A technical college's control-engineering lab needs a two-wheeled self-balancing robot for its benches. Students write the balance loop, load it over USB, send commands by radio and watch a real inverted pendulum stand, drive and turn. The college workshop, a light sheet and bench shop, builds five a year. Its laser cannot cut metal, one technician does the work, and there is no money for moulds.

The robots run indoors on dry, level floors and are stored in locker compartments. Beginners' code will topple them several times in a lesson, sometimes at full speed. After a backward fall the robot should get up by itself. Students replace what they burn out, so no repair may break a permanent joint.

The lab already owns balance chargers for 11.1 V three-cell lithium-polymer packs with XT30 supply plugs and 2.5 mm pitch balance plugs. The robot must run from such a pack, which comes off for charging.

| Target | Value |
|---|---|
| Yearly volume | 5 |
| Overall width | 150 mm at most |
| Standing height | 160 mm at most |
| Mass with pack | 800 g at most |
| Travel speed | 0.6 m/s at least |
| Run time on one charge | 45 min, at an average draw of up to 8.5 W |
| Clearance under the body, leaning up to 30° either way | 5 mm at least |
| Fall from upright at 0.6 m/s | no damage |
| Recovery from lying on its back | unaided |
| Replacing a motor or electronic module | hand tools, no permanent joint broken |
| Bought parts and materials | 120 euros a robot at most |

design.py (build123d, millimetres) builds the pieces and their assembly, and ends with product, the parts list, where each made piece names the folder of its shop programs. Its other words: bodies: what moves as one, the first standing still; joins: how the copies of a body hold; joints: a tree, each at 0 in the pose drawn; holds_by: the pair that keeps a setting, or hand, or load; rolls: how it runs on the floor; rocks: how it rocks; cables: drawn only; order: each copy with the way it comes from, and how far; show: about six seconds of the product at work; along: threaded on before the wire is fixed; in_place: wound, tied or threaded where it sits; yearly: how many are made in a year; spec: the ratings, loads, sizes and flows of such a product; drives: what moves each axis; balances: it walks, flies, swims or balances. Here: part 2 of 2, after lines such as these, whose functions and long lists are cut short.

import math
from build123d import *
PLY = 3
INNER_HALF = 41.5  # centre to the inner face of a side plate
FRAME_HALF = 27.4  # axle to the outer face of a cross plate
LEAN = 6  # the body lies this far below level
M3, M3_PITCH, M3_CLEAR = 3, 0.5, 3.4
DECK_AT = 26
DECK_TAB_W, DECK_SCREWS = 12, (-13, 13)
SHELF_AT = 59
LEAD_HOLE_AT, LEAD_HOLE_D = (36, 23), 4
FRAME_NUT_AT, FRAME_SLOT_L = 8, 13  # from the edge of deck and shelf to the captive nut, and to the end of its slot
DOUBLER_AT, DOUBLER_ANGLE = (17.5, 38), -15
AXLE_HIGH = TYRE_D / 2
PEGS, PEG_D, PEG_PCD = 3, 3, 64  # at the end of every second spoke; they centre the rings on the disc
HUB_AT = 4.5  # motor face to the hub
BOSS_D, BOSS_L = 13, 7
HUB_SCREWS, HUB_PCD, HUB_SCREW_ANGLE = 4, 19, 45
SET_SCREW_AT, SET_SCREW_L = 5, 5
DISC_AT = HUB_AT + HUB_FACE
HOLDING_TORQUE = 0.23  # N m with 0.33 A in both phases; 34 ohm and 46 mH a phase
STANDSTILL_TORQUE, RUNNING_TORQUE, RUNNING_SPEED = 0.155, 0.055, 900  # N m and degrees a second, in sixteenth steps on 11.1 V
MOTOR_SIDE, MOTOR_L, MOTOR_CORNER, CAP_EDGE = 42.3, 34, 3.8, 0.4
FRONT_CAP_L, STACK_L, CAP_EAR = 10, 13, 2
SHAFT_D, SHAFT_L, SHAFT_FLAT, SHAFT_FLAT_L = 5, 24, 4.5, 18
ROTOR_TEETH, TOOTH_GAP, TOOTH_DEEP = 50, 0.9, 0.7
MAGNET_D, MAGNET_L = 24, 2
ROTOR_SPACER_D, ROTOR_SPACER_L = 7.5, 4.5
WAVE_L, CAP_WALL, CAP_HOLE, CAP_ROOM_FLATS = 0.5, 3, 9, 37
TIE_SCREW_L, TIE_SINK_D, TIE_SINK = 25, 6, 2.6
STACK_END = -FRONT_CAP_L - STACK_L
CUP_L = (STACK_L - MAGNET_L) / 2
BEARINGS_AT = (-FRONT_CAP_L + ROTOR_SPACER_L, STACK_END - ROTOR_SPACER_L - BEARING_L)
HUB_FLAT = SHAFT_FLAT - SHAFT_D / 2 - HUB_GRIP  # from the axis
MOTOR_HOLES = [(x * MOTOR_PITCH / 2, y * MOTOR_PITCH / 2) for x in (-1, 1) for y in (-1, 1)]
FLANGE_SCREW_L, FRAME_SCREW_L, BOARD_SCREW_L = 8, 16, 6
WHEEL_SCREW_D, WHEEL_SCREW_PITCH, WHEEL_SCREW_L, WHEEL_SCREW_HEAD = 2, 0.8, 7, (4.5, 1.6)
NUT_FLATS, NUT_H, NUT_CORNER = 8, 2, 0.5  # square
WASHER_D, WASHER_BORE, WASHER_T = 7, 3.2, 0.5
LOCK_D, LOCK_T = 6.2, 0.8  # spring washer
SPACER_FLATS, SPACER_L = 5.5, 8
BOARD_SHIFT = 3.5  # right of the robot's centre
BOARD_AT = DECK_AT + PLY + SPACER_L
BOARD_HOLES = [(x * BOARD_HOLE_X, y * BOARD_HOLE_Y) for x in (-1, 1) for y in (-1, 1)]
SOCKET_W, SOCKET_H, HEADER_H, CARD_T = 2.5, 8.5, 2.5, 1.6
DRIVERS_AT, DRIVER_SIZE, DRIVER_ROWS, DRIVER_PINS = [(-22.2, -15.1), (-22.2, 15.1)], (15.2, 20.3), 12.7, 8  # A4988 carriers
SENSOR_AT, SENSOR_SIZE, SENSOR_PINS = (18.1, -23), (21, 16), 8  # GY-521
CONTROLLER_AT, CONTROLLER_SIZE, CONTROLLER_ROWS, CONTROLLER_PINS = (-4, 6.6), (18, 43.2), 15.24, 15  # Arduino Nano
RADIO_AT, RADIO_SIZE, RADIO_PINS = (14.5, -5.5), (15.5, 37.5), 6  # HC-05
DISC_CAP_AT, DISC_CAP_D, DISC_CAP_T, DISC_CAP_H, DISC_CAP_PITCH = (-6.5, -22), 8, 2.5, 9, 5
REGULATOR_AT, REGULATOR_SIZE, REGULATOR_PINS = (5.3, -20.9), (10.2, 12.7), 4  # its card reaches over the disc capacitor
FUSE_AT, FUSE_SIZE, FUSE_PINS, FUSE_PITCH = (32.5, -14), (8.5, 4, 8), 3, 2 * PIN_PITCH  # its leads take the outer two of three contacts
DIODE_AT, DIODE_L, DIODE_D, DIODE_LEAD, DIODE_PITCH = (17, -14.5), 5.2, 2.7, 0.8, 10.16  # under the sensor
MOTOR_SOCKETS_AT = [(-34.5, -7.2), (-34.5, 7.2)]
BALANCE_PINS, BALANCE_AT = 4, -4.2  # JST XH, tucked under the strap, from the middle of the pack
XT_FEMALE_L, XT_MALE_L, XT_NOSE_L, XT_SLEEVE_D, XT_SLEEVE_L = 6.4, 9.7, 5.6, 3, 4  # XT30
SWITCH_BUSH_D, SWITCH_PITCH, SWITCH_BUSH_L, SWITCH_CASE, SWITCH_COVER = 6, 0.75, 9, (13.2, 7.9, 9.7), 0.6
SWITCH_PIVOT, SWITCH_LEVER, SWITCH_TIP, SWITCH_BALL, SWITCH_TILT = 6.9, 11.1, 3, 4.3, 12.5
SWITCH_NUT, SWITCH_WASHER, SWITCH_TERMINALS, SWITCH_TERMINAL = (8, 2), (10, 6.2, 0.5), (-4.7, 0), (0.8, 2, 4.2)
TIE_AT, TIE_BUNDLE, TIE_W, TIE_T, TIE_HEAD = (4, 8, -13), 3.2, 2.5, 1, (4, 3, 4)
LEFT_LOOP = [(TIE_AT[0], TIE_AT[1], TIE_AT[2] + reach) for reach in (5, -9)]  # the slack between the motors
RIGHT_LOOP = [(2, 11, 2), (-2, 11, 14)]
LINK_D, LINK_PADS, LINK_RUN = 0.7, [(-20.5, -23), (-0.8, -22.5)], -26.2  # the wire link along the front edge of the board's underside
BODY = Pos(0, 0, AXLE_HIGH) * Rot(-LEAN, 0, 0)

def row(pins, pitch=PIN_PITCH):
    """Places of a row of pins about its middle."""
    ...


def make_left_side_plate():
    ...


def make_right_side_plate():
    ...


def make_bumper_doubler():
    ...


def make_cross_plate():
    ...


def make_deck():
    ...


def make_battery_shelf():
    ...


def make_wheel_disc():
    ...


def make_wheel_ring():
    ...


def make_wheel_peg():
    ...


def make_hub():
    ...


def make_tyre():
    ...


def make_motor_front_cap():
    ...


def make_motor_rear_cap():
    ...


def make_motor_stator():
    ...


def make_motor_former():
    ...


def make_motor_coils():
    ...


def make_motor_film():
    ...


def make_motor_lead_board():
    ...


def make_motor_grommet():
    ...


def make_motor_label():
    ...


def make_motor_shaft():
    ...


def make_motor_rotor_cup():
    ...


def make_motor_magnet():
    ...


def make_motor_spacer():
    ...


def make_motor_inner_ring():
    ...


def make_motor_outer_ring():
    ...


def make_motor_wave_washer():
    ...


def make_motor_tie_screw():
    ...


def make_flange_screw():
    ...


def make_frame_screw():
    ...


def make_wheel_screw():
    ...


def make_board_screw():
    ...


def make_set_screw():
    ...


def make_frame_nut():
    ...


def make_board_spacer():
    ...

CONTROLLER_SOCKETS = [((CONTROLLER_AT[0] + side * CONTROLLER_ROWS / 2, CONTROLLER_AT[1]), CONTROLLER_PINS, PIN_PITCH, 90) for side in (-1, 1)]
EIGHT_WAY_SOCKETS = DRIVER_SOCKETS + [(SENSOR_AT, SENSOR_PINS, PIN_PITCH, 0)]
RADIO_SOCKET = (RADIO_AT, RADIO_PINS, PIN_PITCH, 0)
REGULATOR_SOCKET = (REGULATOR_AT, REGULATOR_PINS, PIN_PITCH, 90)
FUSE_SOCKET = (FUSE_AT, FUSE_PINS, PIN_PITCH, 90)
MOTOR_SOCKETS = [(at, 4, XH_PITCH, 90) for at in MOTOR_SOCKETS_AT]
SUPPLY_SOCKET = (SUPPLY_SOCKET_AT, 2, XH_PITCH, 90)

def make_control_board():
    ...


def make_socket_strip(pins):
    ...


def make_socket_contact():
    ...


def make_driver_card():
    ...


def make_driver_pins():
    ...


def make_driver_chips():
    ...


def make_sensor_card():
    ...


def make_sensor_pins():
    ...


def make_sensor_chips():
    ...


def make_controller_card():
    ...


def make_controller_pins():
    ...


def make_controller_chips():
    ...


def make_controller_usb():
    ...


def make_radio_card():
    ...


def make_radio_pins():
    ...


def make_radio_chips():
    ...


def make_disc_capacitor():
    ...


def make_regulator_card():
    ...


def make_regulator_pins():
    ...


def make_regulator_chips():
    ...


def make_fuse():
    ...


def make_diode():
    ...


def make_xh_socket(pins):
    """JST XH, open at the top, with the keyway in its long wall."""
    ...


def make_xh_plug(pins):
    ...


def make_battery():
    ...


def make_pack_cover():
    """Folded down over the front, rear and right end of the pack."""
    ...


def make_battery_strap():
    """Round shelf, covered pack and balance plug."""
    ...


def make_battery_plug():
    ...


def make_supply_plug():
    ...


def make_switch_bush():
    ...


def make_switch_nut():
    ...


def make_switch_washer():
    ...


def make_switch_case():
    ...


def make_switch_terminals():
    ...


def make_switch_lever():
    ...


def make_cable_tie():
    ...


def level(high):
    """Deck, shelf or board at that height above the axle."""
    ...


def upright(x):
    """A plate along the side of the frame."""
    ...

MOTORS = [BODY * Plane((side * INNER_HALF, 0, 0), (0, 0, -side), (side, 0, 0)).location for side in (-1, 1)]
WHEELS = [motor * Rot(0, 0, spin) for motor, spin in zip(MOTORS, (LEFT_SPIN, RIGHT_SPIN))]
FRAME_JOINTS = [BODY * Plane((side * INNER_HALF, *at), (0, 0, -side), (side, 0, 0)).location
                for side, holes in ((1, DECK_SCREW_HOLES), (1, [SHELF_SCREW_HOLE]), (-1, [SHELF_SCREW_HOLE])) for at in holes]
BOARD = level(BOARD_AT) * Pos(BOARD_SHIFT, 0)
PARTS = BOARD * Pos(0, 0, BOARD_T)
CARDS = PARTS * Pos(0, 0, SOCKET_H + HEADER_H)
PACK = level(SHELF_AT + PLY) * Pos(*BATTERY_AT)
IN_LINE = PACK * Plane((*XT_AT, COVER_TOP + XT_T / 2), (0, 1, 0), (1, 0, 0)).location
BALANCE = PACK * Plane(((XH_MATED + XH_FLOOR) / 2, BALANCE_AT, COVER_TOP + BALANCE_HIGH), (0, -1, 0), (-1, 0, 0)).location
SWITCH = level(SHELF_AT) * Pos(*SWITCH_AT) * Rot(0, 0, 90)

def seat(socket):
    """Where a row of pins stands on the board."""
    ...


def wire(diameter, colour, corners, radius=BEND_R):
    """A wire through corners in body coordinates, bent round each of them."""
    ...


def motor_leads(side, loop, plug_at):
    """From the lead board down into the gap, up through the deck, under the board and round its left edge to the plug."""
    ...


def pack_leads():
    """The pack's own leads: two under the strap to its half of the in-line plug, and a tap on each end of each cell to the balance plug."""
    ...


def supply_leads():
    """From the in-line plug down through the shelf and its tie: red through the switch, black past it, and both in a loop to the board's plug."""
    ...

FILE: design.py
def enable_link():
    """Under the board, from pad to pad; it carries the enable line to the front driver."""
    start, end = LINK_PADS
    run = [start, (start[0], LINK_RUN), (end[0], LINK_RUN), end]
    return wire(LINK_D, "green", [(BOARD_SHIFT + x, BOARD_AT - LINK_D / 2, -y) for x, y in run], 3 * LINK_D)


if __name__ == "__main__":
    doubler, cross_plate = make_bumper_doubler(), make_cross_plate()
    disc, ring, peg, hub, tyre = make_wheel_disc(), make_wheel_ring(), make_wheel_peg(), make_hub(), make_tyre()
    front_cap, rear_cap, stator, former, coils = make_motor_front_cap(), make_motor_rear_cap(), make_motor_stator(), make_motor_former(), make_motor_coils()
    film, lead_board, grommet, label = make_motor_film(), make_motor_lead_board(), make_motor_grommet(), make_motor_label()
    shaft, cup, magnet, rotor_spacer = make_motor_shaft(), make_motor_rotor_cup(), make_motor_magnet(), make_motor_spacer()
    inner_ring, outer_ring, wave_washer, tie_screw = make_motor_inner_ring(), make_motor_outer_ring(), make_motor_wave_washer(), make_motor_tie_screw()
    flange_screw, wheel_screw, board_screw, set_screw = make_flange_screw(), make_wheel_screw(), make_board_screw(), make_set_screw()
    frame_screw, nut, spacer, tie = make_frame_screw(), make_frame_nut(), make_board_spacer(), make_cable_tie()
    strip_8, strip_15, contact = make_socket_strip(DRIVER_PINS), make_socket_strip(CONTROLLER_PINS), make_socket_contact()
    driver_card, driver_pins, driver_chips = make_driver_card(), make_driver_pins(), make_driver_chips()
    socket_4, plug_4 = make_xh_socket(4), make_xh_plug(4)
    flip = Rot(180, 0, 0)
    assembly = Compound(children=[
        upright(-INNER_HALF - PLY) * make_left_side_plate(),  # Left side plate-1
        upright(INNER_HALF) * make_right_side_plate(),  # Right side plate-1
        *[upright(x) * Pos(*DOUBLER_AT) * Rot(0, 0, DOUBLER_ANGLE) * doubler for x in (-INNER_HALF, INNER_HALF - PLY)],  # Bumper doubler
        *[BODY * Pos(0, 0, z) * cross_plate for z in (FRAME_HALF - PLY, -FRAME_HALF)],  # Cross plate
        level(DECK_AT) * make_deck(),  # Deck-1
        level(SHELF_AT) * make_battery_shelf(),  # Battery shelf-1
        *[joint * Pos(0, 0, PLY) * frame_screw for joint in FRAME_JOINTS],  # Frame screw
        *[joint * Pos(0, 0, -FRAME_NUT_AT - NUT_H) * nut for joint in FRAME_JOINTS],  # Frame nut
        *[motor * front_cap for motor in MOTORS],  # Motor front cap
        *[motor * rear_cap for motor in MOTORS],  # Motor rear cap
        *[motor * stator for motor in MOTORS],  # Motor stator
        *[motor * former for motor in MOTORS],  # Motor former
        *[motor * coils for motor in MOTORS],  # Motor coils
        *[motor * film for motor in MOTORS],  # Motor film
        *[motor * lead_board for motor in MOTORS],  # Motor lead board
        *[motor * grommet for motor in MOTORS],  # Motor grommet
        *[motor * label for motor in MOTORS],  # Motor label
        *[motor * Pos(0, 0, z) * outer_ring for motor in MOTORS for z in BEARINGS_AT],  # Motor outer ring
        *[motor * Pos(0, 0, BEARINGS_AT[1] - WAVE_L) * wave_washer for motor in MOTORS],  # Motor wave washer
        *[motor * Pos(x, y, TIE_SINK - MOTOR_L) * flip * tie_screw for motor in MOTORS for x, y in MOTOR_HOLES],  # Motor tie screw
        *[wheel * shaft for wheel in WHEELS],  # Motor shaft
        *[wheel * Pos(0, 0, STACK_END + k * (CUP_L + MAGNET_L)) * Rot(0, 0, k * 180 / ROTOR_TEETH) * cup for wheel in WHEELS for k in (0, 1)],  # Motor rotor cup
        *[wheel * Pos(0, 0, STACK_END + CUP_L) * magnet for wheel in WHEELS],  # Motor magnet
        *[wheel * Pos(0, 0, z) * rotor_spacer for wheel in WHEELS for z in (-FRONT_CAP_L, STACK_END - ROTOR_SPACER_L)],  # Motor spacer
        *[wheel * Pos(0, 0, z) * inner_ring for wheel in WHEELS for z in BEARINGS_AT],  # Motor inner ring
        *[motor * Pos(x, y, PLY) * flange_screw for motor in MOTORS for x, y in MOTOR_HOLES],  # Flange screw
        *[wheel * Pos(0, 0, HUB_AT) * hub for wheel in WHEELS],  # Hub
        *[wheel * Pos(SHAFT_FLAT - SHAFT_D / 2 + SET_SCREW_L, 0, HUB_AT + SET_SCREW_AT) * Rot(0, 90, 0) * set_screw for wheel in WHEELS],  # Set screw
        *[wheel * Pos(0, 0, DISC_AT) * disc for wheel in WHEELS],  # Wheel disc
        *[wheel * place * ring for wheel in WHEELS for place in (Pos(0, 0, DISC_AT - PLY), Pos(0, 0, DISC_AT + 2 * PLY) * flip)],  # Wheel ring
        *[wheel * Pos(0, 0, DISC_AT - PLY) * place * peg for wheel in WHEELS for place in PolarLocations(PEG_PCD / 2, PEGS)],  # Wheel peg
        *[wheel * Pos(0, 0, DISC_AT + PLY) * place * wheel_screw for wheel in WHEELS for place in PolarLocations(HUB_PCD / 2, HUB_SCREWS, HUB_SCREW_ANGLE)],  # Wheel screw
        *[wheel * Pos(0, 0, DISC_AT + PLY / 2) * tyre for wheel in WHEELS],  # Tyre
        BOARD * make_control_board(),  # Control board-1
        *[BOARD * Pos(x, y, -SPACER_L) * spacer for x, y in BOARD_HOLES],  # Board spacer
        *[face * Pos(x, y) * turn * board_screw for face, turn in ((BOARD * Pos(0, 0, -SPACER_L - PLY), flip), (PARTS, Location())) for x, y in BOARD_HOLES],  # Board screw
        *[seat(socket) * strip_8 for socket in EIGHT_WAY_SOCKETS],  # Eight way socket
        *[seat(socket) * Pos(x, 0) * contact for socket in EIGHT_WAY_SOCKETS for x in row(DRIVER_PINS)],  # Eight way contact
        *[seat(socket) * strip_15 for socket in CONTROLLER_SOCKETS],  # Fifteen way socket
        *[seat(socket) * Pos(x, 0) * contact for socket in CONTROLLER_SOCKETS for x in row(CONTROLLER_PINS)],  # Fifteen way contact
        seat(RADIO_SOCKET) * make_socket_strip(RADIO_PINS),  # Six way socket-1
        *[seat(RADIO_SOCKET) * Pos(x, 0) * contact for x in row(RADIO_PINS)],  # Six way contact
        seat(REGULATOR_SOCKET) * make_socket_strip(REGULATOR_PINS),  # Regulator socket-1
        *[seat(REGULATOR_SOCKET) * Pos(x, 0) * contact for x in row(REGULATOR_PINS)],  # Regulator contact
        seat(FUSE_SOCKET) * make_socket_strip(FUSE_PINS),  # Fuse socket-1
        *[seat(FUSE_SOCKET) * Pos(x, 0) * contact for x in row(FUSE_PINS)],  # Fuse contact
        *[CARDS * Pos(*at) * driver_card for at in DRIVERS_AT],  # Driver card
        *[CARDS * Pos(*at) * driver_pins for at in DRIVERS_AT],  # Driver pins
        *[CARDS * Pos(*at) * driver_chips for at in DRIVERS_AT],  # Driver chips
        CARDS * Pos(*SENSOR_AT) * make_sensor_card(),  # Sensor card-1
        CARDS * Pos(*SENSOR_AT) * make_sensor_pins(),  # Sensor pins-1
        CARDS * Pos(*SENSOR_AT) * make_sensor_chips(),  # Sensor chips-1
        CARDS * Pos(*CONTROLLER_AT) * make_controller_card(),  # Controller card-1
        CARDS * Pos(*CONTROLLER_AT) * make_controller_pins(),  # Controller pins-1
        CARDS * Pos(*CONTROLLER_AT) * make_controller_chips(),  # Controller chips-1
        CARDS * Pos(*CONTROLLER_AT) * make_controller_usb(),  # Controller USB-1
        CARDS * Pos(*RADIO_AT) * make_radio_card(),  # Radio card-1
        CARDS * Pos(*RADIO_AT) * make_radio_pins(),  # Radio pins-1
        CARDS * Pos(*RADIO_AT) * make_radio_chips(),  # Radio chips-1
        PARTS * Pos(*DISC_CAP_AT) * make_disc_capacitor(),  # Disc capacitor-1
        CARDS * Pos(*REGULATOR_AT) * Rot(0, 0, 90) * make_regulator_card(),  # Regulator card-1
        CARDS * Pos(*REGULATOR_AT) * Rot(0, 0, 90) * make_regulator_pins(),  # Regulator pins-1
        CARDS * Pos(*REGULATOR_AT) * Rot(0, 0, 90) * make_regulator_chips(),  # Regulator chips-1
        seat(FUSE_SOCKET) * Pos(0, 0, SOCKET_H) * make_fuse(),  # Fuse-1
        PARTS * Pos(*DIODE_AT) * make_diode(),  # Diode-1
        *[seat(socket) * socket_4 for socket in MOTOR_SOCKETS],  # Four way socket
        *[seat(socket) * plug_4 for socket in MOTOR_SOCKETS],  # Four way plug
        seat(SUPPLY_SOCKET) * make_xh_socket(2),  # Two way socket-1
        seat(SUPPLY_SOCKET) * make_xh_plug(2),  # Two way plug-1
        PACK * make_battery(),  # Battery-1
        PACK * make_pack_cover(),  # Pack cover-1
        IN_LINE * flip * make_battery_plug(),  # Battery plug-1
        BALANCE * make_xh_plug(BALANCE_PINS),  # Balance plug-1
        IN_LINE * make_supply_plug(),  # Supply plug-1
        PACK * make_battery_strap(),  # Battery strap-1
        SWITCH * make_switch_bush(),  # Switch bush-1
        SWITCH * make_switch_case(),  # Switch case-1
        SWITCH * make_switch_terminals(),  # Switch terminals-1
        SWITCH * Pos(0, 0, SWITCH_PIVOT) * Rot(0, SWITCH_TILT, 0) * make_switch_lever(),  # Switch lever-1
        SWITCH * Pos(0, 0, PLY) * make_switch_washer(),  # Switch washer-1
        SWITCH * Pos(0, 0, PLY + SWITCH_WASHER[2]) * make_switch_nut(),  # Switch nut-1
        BODY * Pos(*TIE_AT) * Rot(0, 0, -90) * tie,  # Cable tie-1
        level(SHELF_AT) * Pos(*LEAD_HOLE_AT, -TIE_HEAD[2] / 2) * flip * tie,  # Cable tie-2
    ])


def copies(name, first, count=1):
    return [f"{name}-{first + k}" for k in range(count)]


def of_side(pieces, side):
    """The copies of pieces (name: how many a side) on the left (0) or right (1)."""
    return [copy for name, count in pieces.items() for copy in copies(name, side * count + 1, count)]


def way(x, y, z):
    """A direction of the body."""
    return list((Rot(-LEAN, 0, 0) * Pos(x, y, z)).position)


def put(names, toward=None, travel=30):
    return {"put": names, **({"from": way(*toward), "travel": travel} if toward else {})}


def thread(male, diameter, pitch, length):
    """A thread along z, from z = 0."""
    return [{"male": male, "d": diameter, "pitch": pitch, "from": [0, 0, 0], "to": [0, 0, length]}]


def unit(name, **parts):
    """The pieces of one bought unit: material, finish, grams."""
    return {piece.replace("_", " "): {"bought": name, "material": material, "finish": finish, "grams": grams} for piece, (material, finish, grams) in parts.items()}


STATOR_PARTS = {"Motor front cap": 1, "Motor rear cap": 1, "Motor stator": 1, "Motor former": 1, "Motor coils": 1, "Motor film": 1, "Motor lead board": 1,
                "Motor grommet": 1, "Motor label": 1, "Motor outer ring": 2, "Motor wave washer": 1, "Motor tie screw": 4}
ROTOR_PARTS = {"Motor shaft": 1, "Motor rotor cup": 2, "Motor magnet": 1, "Motor spacer": 2, "Motor inner ring": 2}
WHEEL_PARTS = {"Hub": 1, "Set screw": 1, "Wheel disc": 1, "Wheel ring": 2, "Wheel peg": PEGS, "Wheel screw": HUB_SCREWS, "Tyre": 1}
SIDES = ((0, "left", -1), (1, "right", 1))
SIDE_PLATES = ("Left side plate-1", "Right side plate-1")
ABOVE, BELOW, BEHIND = (0, 1, 0), (0, -1, 0), (0, 0, -1)
BALANCED, SWAY = 105, 10  # pitch from lying at which the centre of mass is over the axle, and the lean that drives it
ALONG_LEVER = Vector(ABOVE).rotate(Axis.X, -SWITCH_TILT)
MODULES = {"Driver pins-1": copies("Eight way socket", 1, 2), "Driver pins-2": copies("Eight way socket", 3, 2), "Sensor pins-1": ["Eight way socket-5"],
           "Controller pins-1": copies("Fifteen way socket", 1, 2), "Radio pins-1": ["Six way socket-1"],
           "Regulator pins-1": ["Regulator socket-1"], "Fuse-1": ["Fuse socket-1"]}
STRIPS = {f"{size} way socket-{k + 1}": copies(f"{size} way contact", k * pins + 1, pins)
          for size, count, pins in (("Eight", len(EIGHT_WAY_SOCKETS), DRIVER_PINS), ("Fifteen", len(CONTROLLER_SOCKETS), CONTROLLER_PINS), ("Six", 1, RADIO_PINS)) for k in range(count)}
STRIPS |= {"Regulator socket-1": copies("Regulator contact", 1, REGULATOR_PINS), "Fuse socket-1": copies("Fuse contact", 1, FUSE_PINS)}
PLUGS = [("Four", 1), ("Four", 2), ("Two", 1)]

pieces = {
    **{name: {"folder": name.lower().replace(" ", "_"), "material": "plywood", "finish": "maple"}
       for name in ("Left side plate", "Right side plate", "Bumper doubler", "Cross plate", "Deck", "Battery shelf", "Wheel disc", "Wheel ring")},
    "Wheel peg": {"folder": "wheel_peg", "material": "beech", "finish": "beech"},
    "Hub": {"folder": "hub", "material": "acetal (POM)", "finish": "#e4e6e6 plastic",
            "threads": [{"male": False, "d": M3, "pitch": M3_PITCH, "from": [BOSS_D / 2, 0, SET_SCREW_AT], "to": [HUB_FLAT, 0, SET_SCREW_AT]}]},
    "Control board": {"folder": "control_board", "material": "FR4", "finish": "#bcc05a plastic"},
    "Pack cover": {"folder": "pack_cover", "material": "polycarbonate", "finish": "#d8dfe2 plastic"},
    "Tyre": {"bought": "O-ring 72 x 6, NBR 70", "material": "rubber NBR", "finish": "black rubber"},
    **unit("NEMA 17 stepper motor, 42 x 34, D shaft 5, 12 V 0.33 A, 0.23 N m",  # wound as the SM-42BYG011-25, and ordered with a flat on its shaft
           Motor_front_cap=("die-cast aluminium", "aluminium", 26), Motor_rear_cap=("die-cast aluminium", "aluminium", 26), Motor_stator=("laminated steel", "black paint", 64),
           Motor_former=("PA6", "white plastic", 2), Motor_coils=("copper", "copper", 20), Motor_film=("PET", "white plastic", 0.1), Motor_lead_board=("FR4", "green plastic", 0.1),
           Motor_grommet=("PA6", "black plastic", 0.1), Motor_label=("PET", "white plastic", 0.05), Motor_outer_ring=("bearing steel 100Cr6", "ground steel", 3.5),
           Motor_wave_washer=("spring steel", "blackened steel", 0.1), Motor_tie_screw=("steel", "zinc steel", 1.5), Motor_shaft=("stainless steel 303", "ground steel", 8.5),
           Motor_rotor_cup=("laminated steel", "steel", 19), Motor_magnet=("neodymium", "nickel plated", 6), Motor_spacer=("PA6", "white plastic", 0.1),
           Motor_inner_ring=("bearing steel 100Cr6", "ground steel", 1.4)),
    **unit("pan head screw M3 x 8 with captive spring and flat washers", Flange_screw=("steel", "zinc steel", 0.9)),
    **unit("pan head screw M3 x 16 with captive spring and flat washers", Frame_screw=("steel", "zinc steel", 1.3)),
    **unit("thread-forming screw for plastics 2 x 7, pan head", Wheel_screw=("steel", "zinc steel", 0.3)),
    "Board screw": {"bought": "ISO7045 M3x6"},
    "Set screw": {"bought": "ISO4026 M3x5"},  # with a locking patch on its thread
    **unit("square nut M3, 8 x 8 x 2", Frame_nut=("steel", "zinc steel", 0.9)),
    **unit("hexagon standoff M3 x 8, tapped through, 5.5 across flats, nylon", Board_spacer=("PA6", "natural white nylon", 0.2)),
    **unit("female pin header, 8 ways at 2.54 mm, 3 A", Eight_way_socket=("PBT-GF30", "black plastic", 0.3), Eight_way_contact=("phosphor bronze", "tinned", 0.02)),
    **unit("female pin header, 15 ways at 2.54 mm, 3 A", Fifteen_way_socket=("PBT-GF30", "black plastic", 0.6), Fifteen_way_contact=("phosphor bronze", "tinned", 0.02)),
    **unit("female pin header, 6 ways at 2.54 mm, 3 A", Six_way_socket=("PBT-GF30", "black plastic", 0.25), Six_way_contact=("phosphor bronze", "tinned", 0.02)),
    **unit("female pin header, 4 ways at 2.54 mm, 3 A", Regulator_socket=("PBT-GF30", "black plastic", 0.15), Regulator_contact=("phosphor bronze", "tinned", 0.02)),
    **unit("female pin header, 3 ways at 2.54 mm, 3 A", Fuse_socket=("PBT-GF30", "black plastic", 0.12), Fuse_contact=("phosphor bronze", "tinned", 0.02)),
    **unit("A4988 stepper driver module, 8 to 35 V, 1 A", Driver_card=("FR4", "#14382a plastic", 1), Driver_pins=("brass", "black plastic", 0.8), Driver_chips=("epoxy", "black plastic", 0.2)),
    **unit("GY-521 inertial sensor module, MPU-6050, 5 V", Sensor_card=("FR4", "#54708e plastic", 1.1), Sensor_pins=("brass", "black plastic", 0.4), Sensor_chips=("epoxy", "black plastic", 0.2)),
    **unit("Arduino Nano controller module, 5 V", Controller_card=("FR4", "#1c4e8c plastic", 3), Controller_pins=("brass", "black plastic", 1.6), Controller_chips=("epoxy", "black plastic", 0.8),
           Controller_USB=("brass", "nickel plated", 0.8)),
    **unit("HC-05 Bluetooth module, 5 V", Radio_card=("FR4", "#1c4e8c plastic", 2), Radio_pins=("brass", "black plastic", 0.3), Radio_chips=("epoxy", "#1d3a2c plastic", 1)),
    **unit("ceramic disc capacitor 100 nF 50 V", Disc_capacitor=("ceramic", "#2f8fe0 plastic", 0.4)),
    **unit("step-down regulator module, 5 V 0.5 A, 12.7 x 10.2, 4 pins", Regulator_card=("FR4", "#14382a plastic", 0.5), Regulator_pins=("brass", "black plastic", 0.4),
           Regulator_chips=("epoxy", "black plastic", 0.2)),
    **unit("subminiature fuse 2 A, time-lag, 8.5 x 4 x 8, leads at 5.08 mm cut to 6 mm", Fuse=("PA6", "black plastic", 0.6)),
    **unit("Schottky diode 1N5817", Diode=("epoxy", "black plastic", 0.3)),
    **unit("JST XH socket B4B-XH-A, 3 A", Four_way_socket=("PA6", "natural white nylon", 0.4)),
    **unit("JST XH plug XHP-4, 3 A", Four_way_plug=("PA6", "natural white nylon", 0.4)),
    **unit("JST XH socket B2B-XH-A, 3 A", Two_way_socket=("PA6", "natural white nylon", 0.2)),
    **unit("JST XH plug XHP-2, 3 A", Two_way_plug=("PA6", "natural white nylon", 0.2)),
    **unit("lithium polymer battery pack 3S, 11.1 V 750 mAh, with protection board and thermistor, XT30 plug and JST XH balance lead",
           Battery=("lithium polymer cells", "#24489c plastic", 62), Battery_plug=("PA6", "yellow plastic", 0.9), Balance_plug=("PA6", "natural white nylon", 0.4)),
    **unit("XT30 in-line plug, male, 15 A", Supply_plug=("PA6", "yellow plastic", 0.9)),
    **unit("hook-and-loop battery strap 12 x 150, with a non-slip rubber face", Battery_strap=("fabric", "black fabric", 1)),
    **unit("miniature toggle switch, M6 bush, on-off, 3 A", Switch_bush=("brass", "nickel plated", 1.7), Switch_case=("thermoset plastic", "black plastic", 1.2),
           Switch_terminals=("brass", "tinned", 0.1), Switch_lever=("brass", "chrome", 0.9)),
    **unit("panel nut M6 x 0.75", Switch_nut=("brass", "nickel plated", 0.4)),
    **unit("toothed lock washer M6, 6.2 x 10 x 0.5", Switch_washer=("spring steel", "zinc steel", 0.2)),
    **unit("nylon cable tie, 2.5 wide, cut flush", Cable_tie=("PA6", "natural white nylon", 0.1)),
}
pieces["Motor front cap"]["threads"] = [{"male": False, "d": M3, "pitch": M3_PITCH, "from": [x, y, 0], "to": [x, y, -FRONT_CAP_L]} for x, y in MOTOR_HOLES]
pieces["Motor tie screw"]["threads"] = thread(True, M3, M3_PITCH, -TIE_SCREW_L)
pieces["Flange screw"]["threads"] = thread(True, M3, M3_PITCH, WASHER_T + LOCK_T - FLANGE_SCREW_L)
pieces["Frame screw"]["threads"] = thread(True, M3, M3_PITCH, WASHER_T + LOCK_T - FRAME_SCREW_L)
pieces["Wheel screw"]["threads"] = thread(True, WHEEL_SCREW_D, -WHEEL_SCREW_PITCH, -WHEEL_SCREW_L)
pieces["Frame nut"]["threads"] = thread(False, M3, M3_PITCH, NUT_H)
pieces["Board spacer"]["threads"] = thread(False, M3, M3_PITCH, SPACER_L)
pieces["Switch bush"]["threads"] = thread(True, SWITCH_BUSH_D, SWITCH_PITCH, SWITCH_BUSH_L)
pieces["Switch nut"]["threads"] = thread(False, SWITCH_BUSH_D, SWITCH_PITCH, SWITCH_NUT[1])

product = {
    "name": "Two-wheeled self-balancing robot",
    "yearly": 5,
    "pieces": pieces,
    "bodies": {"body": ["Deck-1"], **{f"{name} wheel": of_side(ROTOR_PARTS | WHEEL_PARTS, k) for k, name, _ in SIDES}, "lever": ["Switch lever-1"]},
    "joins": [
        *[[plate, f"Bumper doubler-{k + 1}", "glue"] for k, plate in enumerate(SIDE_PLATES)],
        *[[SIDE_PLATES[0], other, "glue"] for other in ("Cross plate-1", "Cross plate-2", "Deck-1")],
        *[[plate, "Deck-1", "glue"] for plate in copies("Cross plate", 1, 2)],
        *[[f"Frame nut-{k + 1}", plate, "press"] for k, plate in enumerate(["Deck-1"] * len(DECK_SCREWS) + ["Battery shelf-1"] * len(SIDES))],  # they stay when the screws are out
        *[[ring, f"Wheel disc-{k + 1}", "glue"] for k in (0, 1) for ring in copies("Wheel ring", 2 * k + 1, 2)],
        *[[peg, f"Wheel disc-{k + 1}", "glue"] for k in (0, 1) for peg in of_side({"Wheel peg": PEGS}, k)],
        *[[f"Tyre-{k}", f"Wheel disc-{k}", "press"] for k in (1, 2)],  # stretched into its groove
        *[[contact, "Control board-1", "solder"] for contacts in STRIPS.values() for contact in contacts],
        *[[f"{size} way socket-{k}", "Control board-1", "solder"] for size, k in PLUGS],
        *[[f"{size} way plug-{k}", f"{size} way socket-{k}", "press"] for size, k in PLUGS],  # held by its contacts and a friction latch
        *[[pins, socket, "press"] for pins, sockets in MODULES.items() for socket in sockets],  # held by the contact springs
        ["Supply plug-1", "Battery plug-1", "press"],  # held by its split pins
        ["Disc capacitor-1", "Control board-1", "solder"],
        ["Diode-1", "Control board-1", "solder"],
        # Drawn tight and closed by hook and loop; the pack lies boxed in between cover, shelf and left side plate
        *[["Battery strap-1", other, "tie"] for other in ("Battery shelf-1", "Pack cover-1", "Balance plug-1")],
    ],
    "joints": [
        *[{"name": f"{name} wheel", "type": "hinge", "on": "body", "moves": f"{name} wheel", "at": list(MOTORS[k].position), "axis": [1, 0, 0]} for k, name, _ in SIDES],
        {"name": "power switch", "type": "hinge", "on": "body", "moves": "lever", "at": list((SWITCH * Pos(0, 0, SWITCH_PIVOT)).position), "axis": [1, 0, 0],
         "range": [0, 2 * SWITCH_TILT], "holds_by": ["Switch lever-1", "Switch bush-1"]},  # by its own spring, past centre
    ],
    # Microstepping gives 0.7 of the holding torque, and it falls with speed: peak at standstill, 0.08 N m at 100 rpm, rated at 150 rpm (0.69 m/s), 0.03 at 300 rpm.
    # The body's weight asks 0.047 N m of each motor at most.
    "drives": [{"joint": f"{name} wheel", "by": [f"Motor stator-{k + 1}", f"Motor shaft-{k + 1}"], "rated": RUNNING_TORQUE, "peak": STANDSTILL_TORQUE, "speed": RUNNING_SPEED} for k, name, _ in SIDES],
    "balances": True,
    "rolls": {"along": [0, -1, 0], "wheels": [[f"{name} wheel", f"Tyre-{k + 1}"] for k, name, _ in SIDES]},
    # The pitch about the axle ends where the lobes meet the floor. A forward fall rolls on over them onto the tips, at 213 with the tyres clear; from there it is stood up by hand.
    "rocks": {"axis": [1, 0, 0], "centre": [0, 0, AXLE_HIGH], "range": [0, 170]},
    # Rails: 11.1 V from the battery through the in-line plug, the switch, J1 and the 2 A fuse to both drivers, 0.75 A on average, 1.4 A at most;
    # 4.7 V, 0.1 A from the board's 0.5 A regulator through a Schottky diode to controller, sensor, radio and the drivers' logic. USB feeds this rail alone.
    # Right motor: front driver, four leads to J3. Left motor: rear driver, four leads to J4. 0.33 A a phase at the crest.
    # The sensor sits on the board's I2C lines, the radio on D10 and D11, which leaves the serial port to USB. The switch cuts both drives.
    # The pack is unplugged, unstrapped and charged off the robot on a balance charger; its protection board reads the thermistor.
    "cables": [
        *motor_leads(-1, LEFT_LOOP, MOTOR_SOCKETS_AT[1]),
        *motor_leads(1, RIGHT_LOOP, MOTOR_SOCKETS_AT[0]),
        *pack_leads(),
        *supply_leads(),
        enable_link(),
    ],
    "order": [
        {"group": "board", "steps": [
            put(["Control board-1"]),
            *[put([strip, *contacts], ABOVE) for strip, contacts in STRIPS.items()],
            put([f"{size} way socket-{k}" for size, k in PLUGS] + ["Disc capacitor-1", "Diode-1"], ABOVE)]},
        put(["Deck-1"]),
        put(copies("Frame nut", 1, len(DECK_SCREWS)), ABOVE),
        put(copies("Board screw", 1, 4), BELOW),
        put(copies("Board spacer", 1, 4), ABOVE),
        put(["Cross plate-1"], (0, 0, 1)),
        put(["Cross plate-2"], (0, 0, -1)),
        *[{"group": f"{name} side", "steps": [
            put([SIDE_PLATES[k]]),
            put([f"Bumper doubler-{k + 1}"], (-out, 0, 0)),
            put(of_side(STATOR_PARTS | ROTOR_PARTS, k), (-out, 0, 0)),
            put(of_side({"Flange screw": 4}, k), (out, 0, 0))]} for k, name, out in SIDES],
        # As each side goes on, its motor's plug is passed up through the slot in the bare deck, and the leads are laid across to the left side plate
        put(["@left side"], (-1, 0, 0), 60),
        put(["@right side"], (1, 0, 0), 60),
        put(copies("Frame screw", 1, len(DECK_SCREWS)), (1, 0, 0)),
        {"put": ["Cable tie-1"], "in_place": "tied"},
        # The board comes down over the leads, whose plugs stand up beside its left edge
        put(["@board"], ABOVE, 70),
        put(copies("Board screw", 5, 4), ABOVE, 70),
        *[put([f"{module} {part}-{k}" for part in ("card", "pins", "chips")], ABOVE, 60) for module, k in (("Driver", 1), ("Driver", 2), ("Sensor", 1), ("Radio", 1), ("Regulator", 1))],
        put([f"Controller {part}-1" for part in ("card", "pins", "chips", "USB")], ABOVE, 60),
        put(["Fuse-1"], ABOVE, 60),
        put(copies("Four way plug", 1, 2), ABOVE, 60),
        # The supply leads are threaded through the shelf before their plugs are fitted; the shelf is plugged in, then slid home
        {"group": "shelf", "steps": [
            put(["Battery shelf-1"]),
            put(copies("Frame nut", len(DECK_SCREWS) + 1, len(SIDES)), ABOVE),
            {"put": [f"Switch {part}-1" for part in ("bush", "case", "terminals", "lever")], "path": [way(0, -SWITCH_BUSH_L - 0.5, 0), way(*(-20 * ALONG_LEVER))]},
            *[{"put": [name], "path": [way(0, SWITCH_BUSH_L - PLY + 0.5, 0), way(*(20 * ALONG_LEVER))]} for name in ("Switch washer-1", "Switch nut-1")],
            {"put": ["Cable tie-2"], "in_place": "tied"}]},
        put(["Two way plug-1"], ABOVE, 60),
        put(["@shelf"], BEHIND, 60),
        put(["Frame screw-3"], (1, 0, 0)),
        put(["Frame screw-4"], (-1, 0, 0)),
        # The cover slides over the pack from its right end, under the plugs, before the pack goes down
        {"group": "pack", "steps": [
            put(["Battery-1", "Battery plug-1", "Balance plug-1"]),
            put(["Pack cover-1"], (1, 0, 0), 70)]},
        put(["@pack"], ABOVE, 40),
        {"put": ["Battery strap-1"], "in_place": "tied"},
        {"put": ["Supply plug-1"], "path": [way(XT_NOSE_L + 1, 0, 0), way(0, 30, 0)]},
        *[step for k, name, out in SIDES for step in (
            {"group": f"{name} wheel", "steps": [
                put([f"Wheel disc-{k + 1}"]),
                put(of_side({"Wheel peg": PEGS}, k), (out, 0, 0)),
                put([f"Wheel ring-{2 * k + 1}"], (-out, 0, 0)),
                put([f"Wheel ring-{2 * k + 2}"], (out, 0, 0)),
                put([f"Hub-{k + 1}"], (-out, 0, 0)),
                put(of_side({"Wheel screw": HUB_SCREWS}, k), (out, 0, 0)),
                put([f"Tyre-{k + 1}"], (out, 0, 0))]},
            put([f"@{name} wheel"], (out, 0, 0)),
            {"put": [f"Set screw-{k + 1}"], "from": list(WHEELS[k].x_axis.direction), "travel": 50})],
    ],
    "show": [
        {"move": {"power switch": 2 * SWITCH_TILT}, "seconds": 0.4},
        {"move": {"rock": BALANCED + SWAY}, "seconds": 1.2},
        {"move": {"roll": 280, "rock": BALANCED - SWAY}, "seconds": 1.8},
        {"move": {"roll": 0, "rock": BALANCED + SWAY / 2}, "seconds": 1.8},
        {"move": {"rock": BALANCED - SWAY / 4}, "seconds": 0.4},
        {"move": {"rock": BALANCED}, "seconds": 0.4},
    ],
    "spec": {"grams": 690, "volts": 11.1, "watts": 8.5, "run_hours": 0.75, "mates": [[plate, "NEMA 17"] for plate in SIDE_PLATES],  # the mass is an estimate; 3.7 W a motor, and the logic
             "loads": [{"joint": f"{name} wheel", "newton_metres": HOLDING_TORQUE} for _, name, _ in SIDES]},  # for strength: the most that the motor itself can give
}
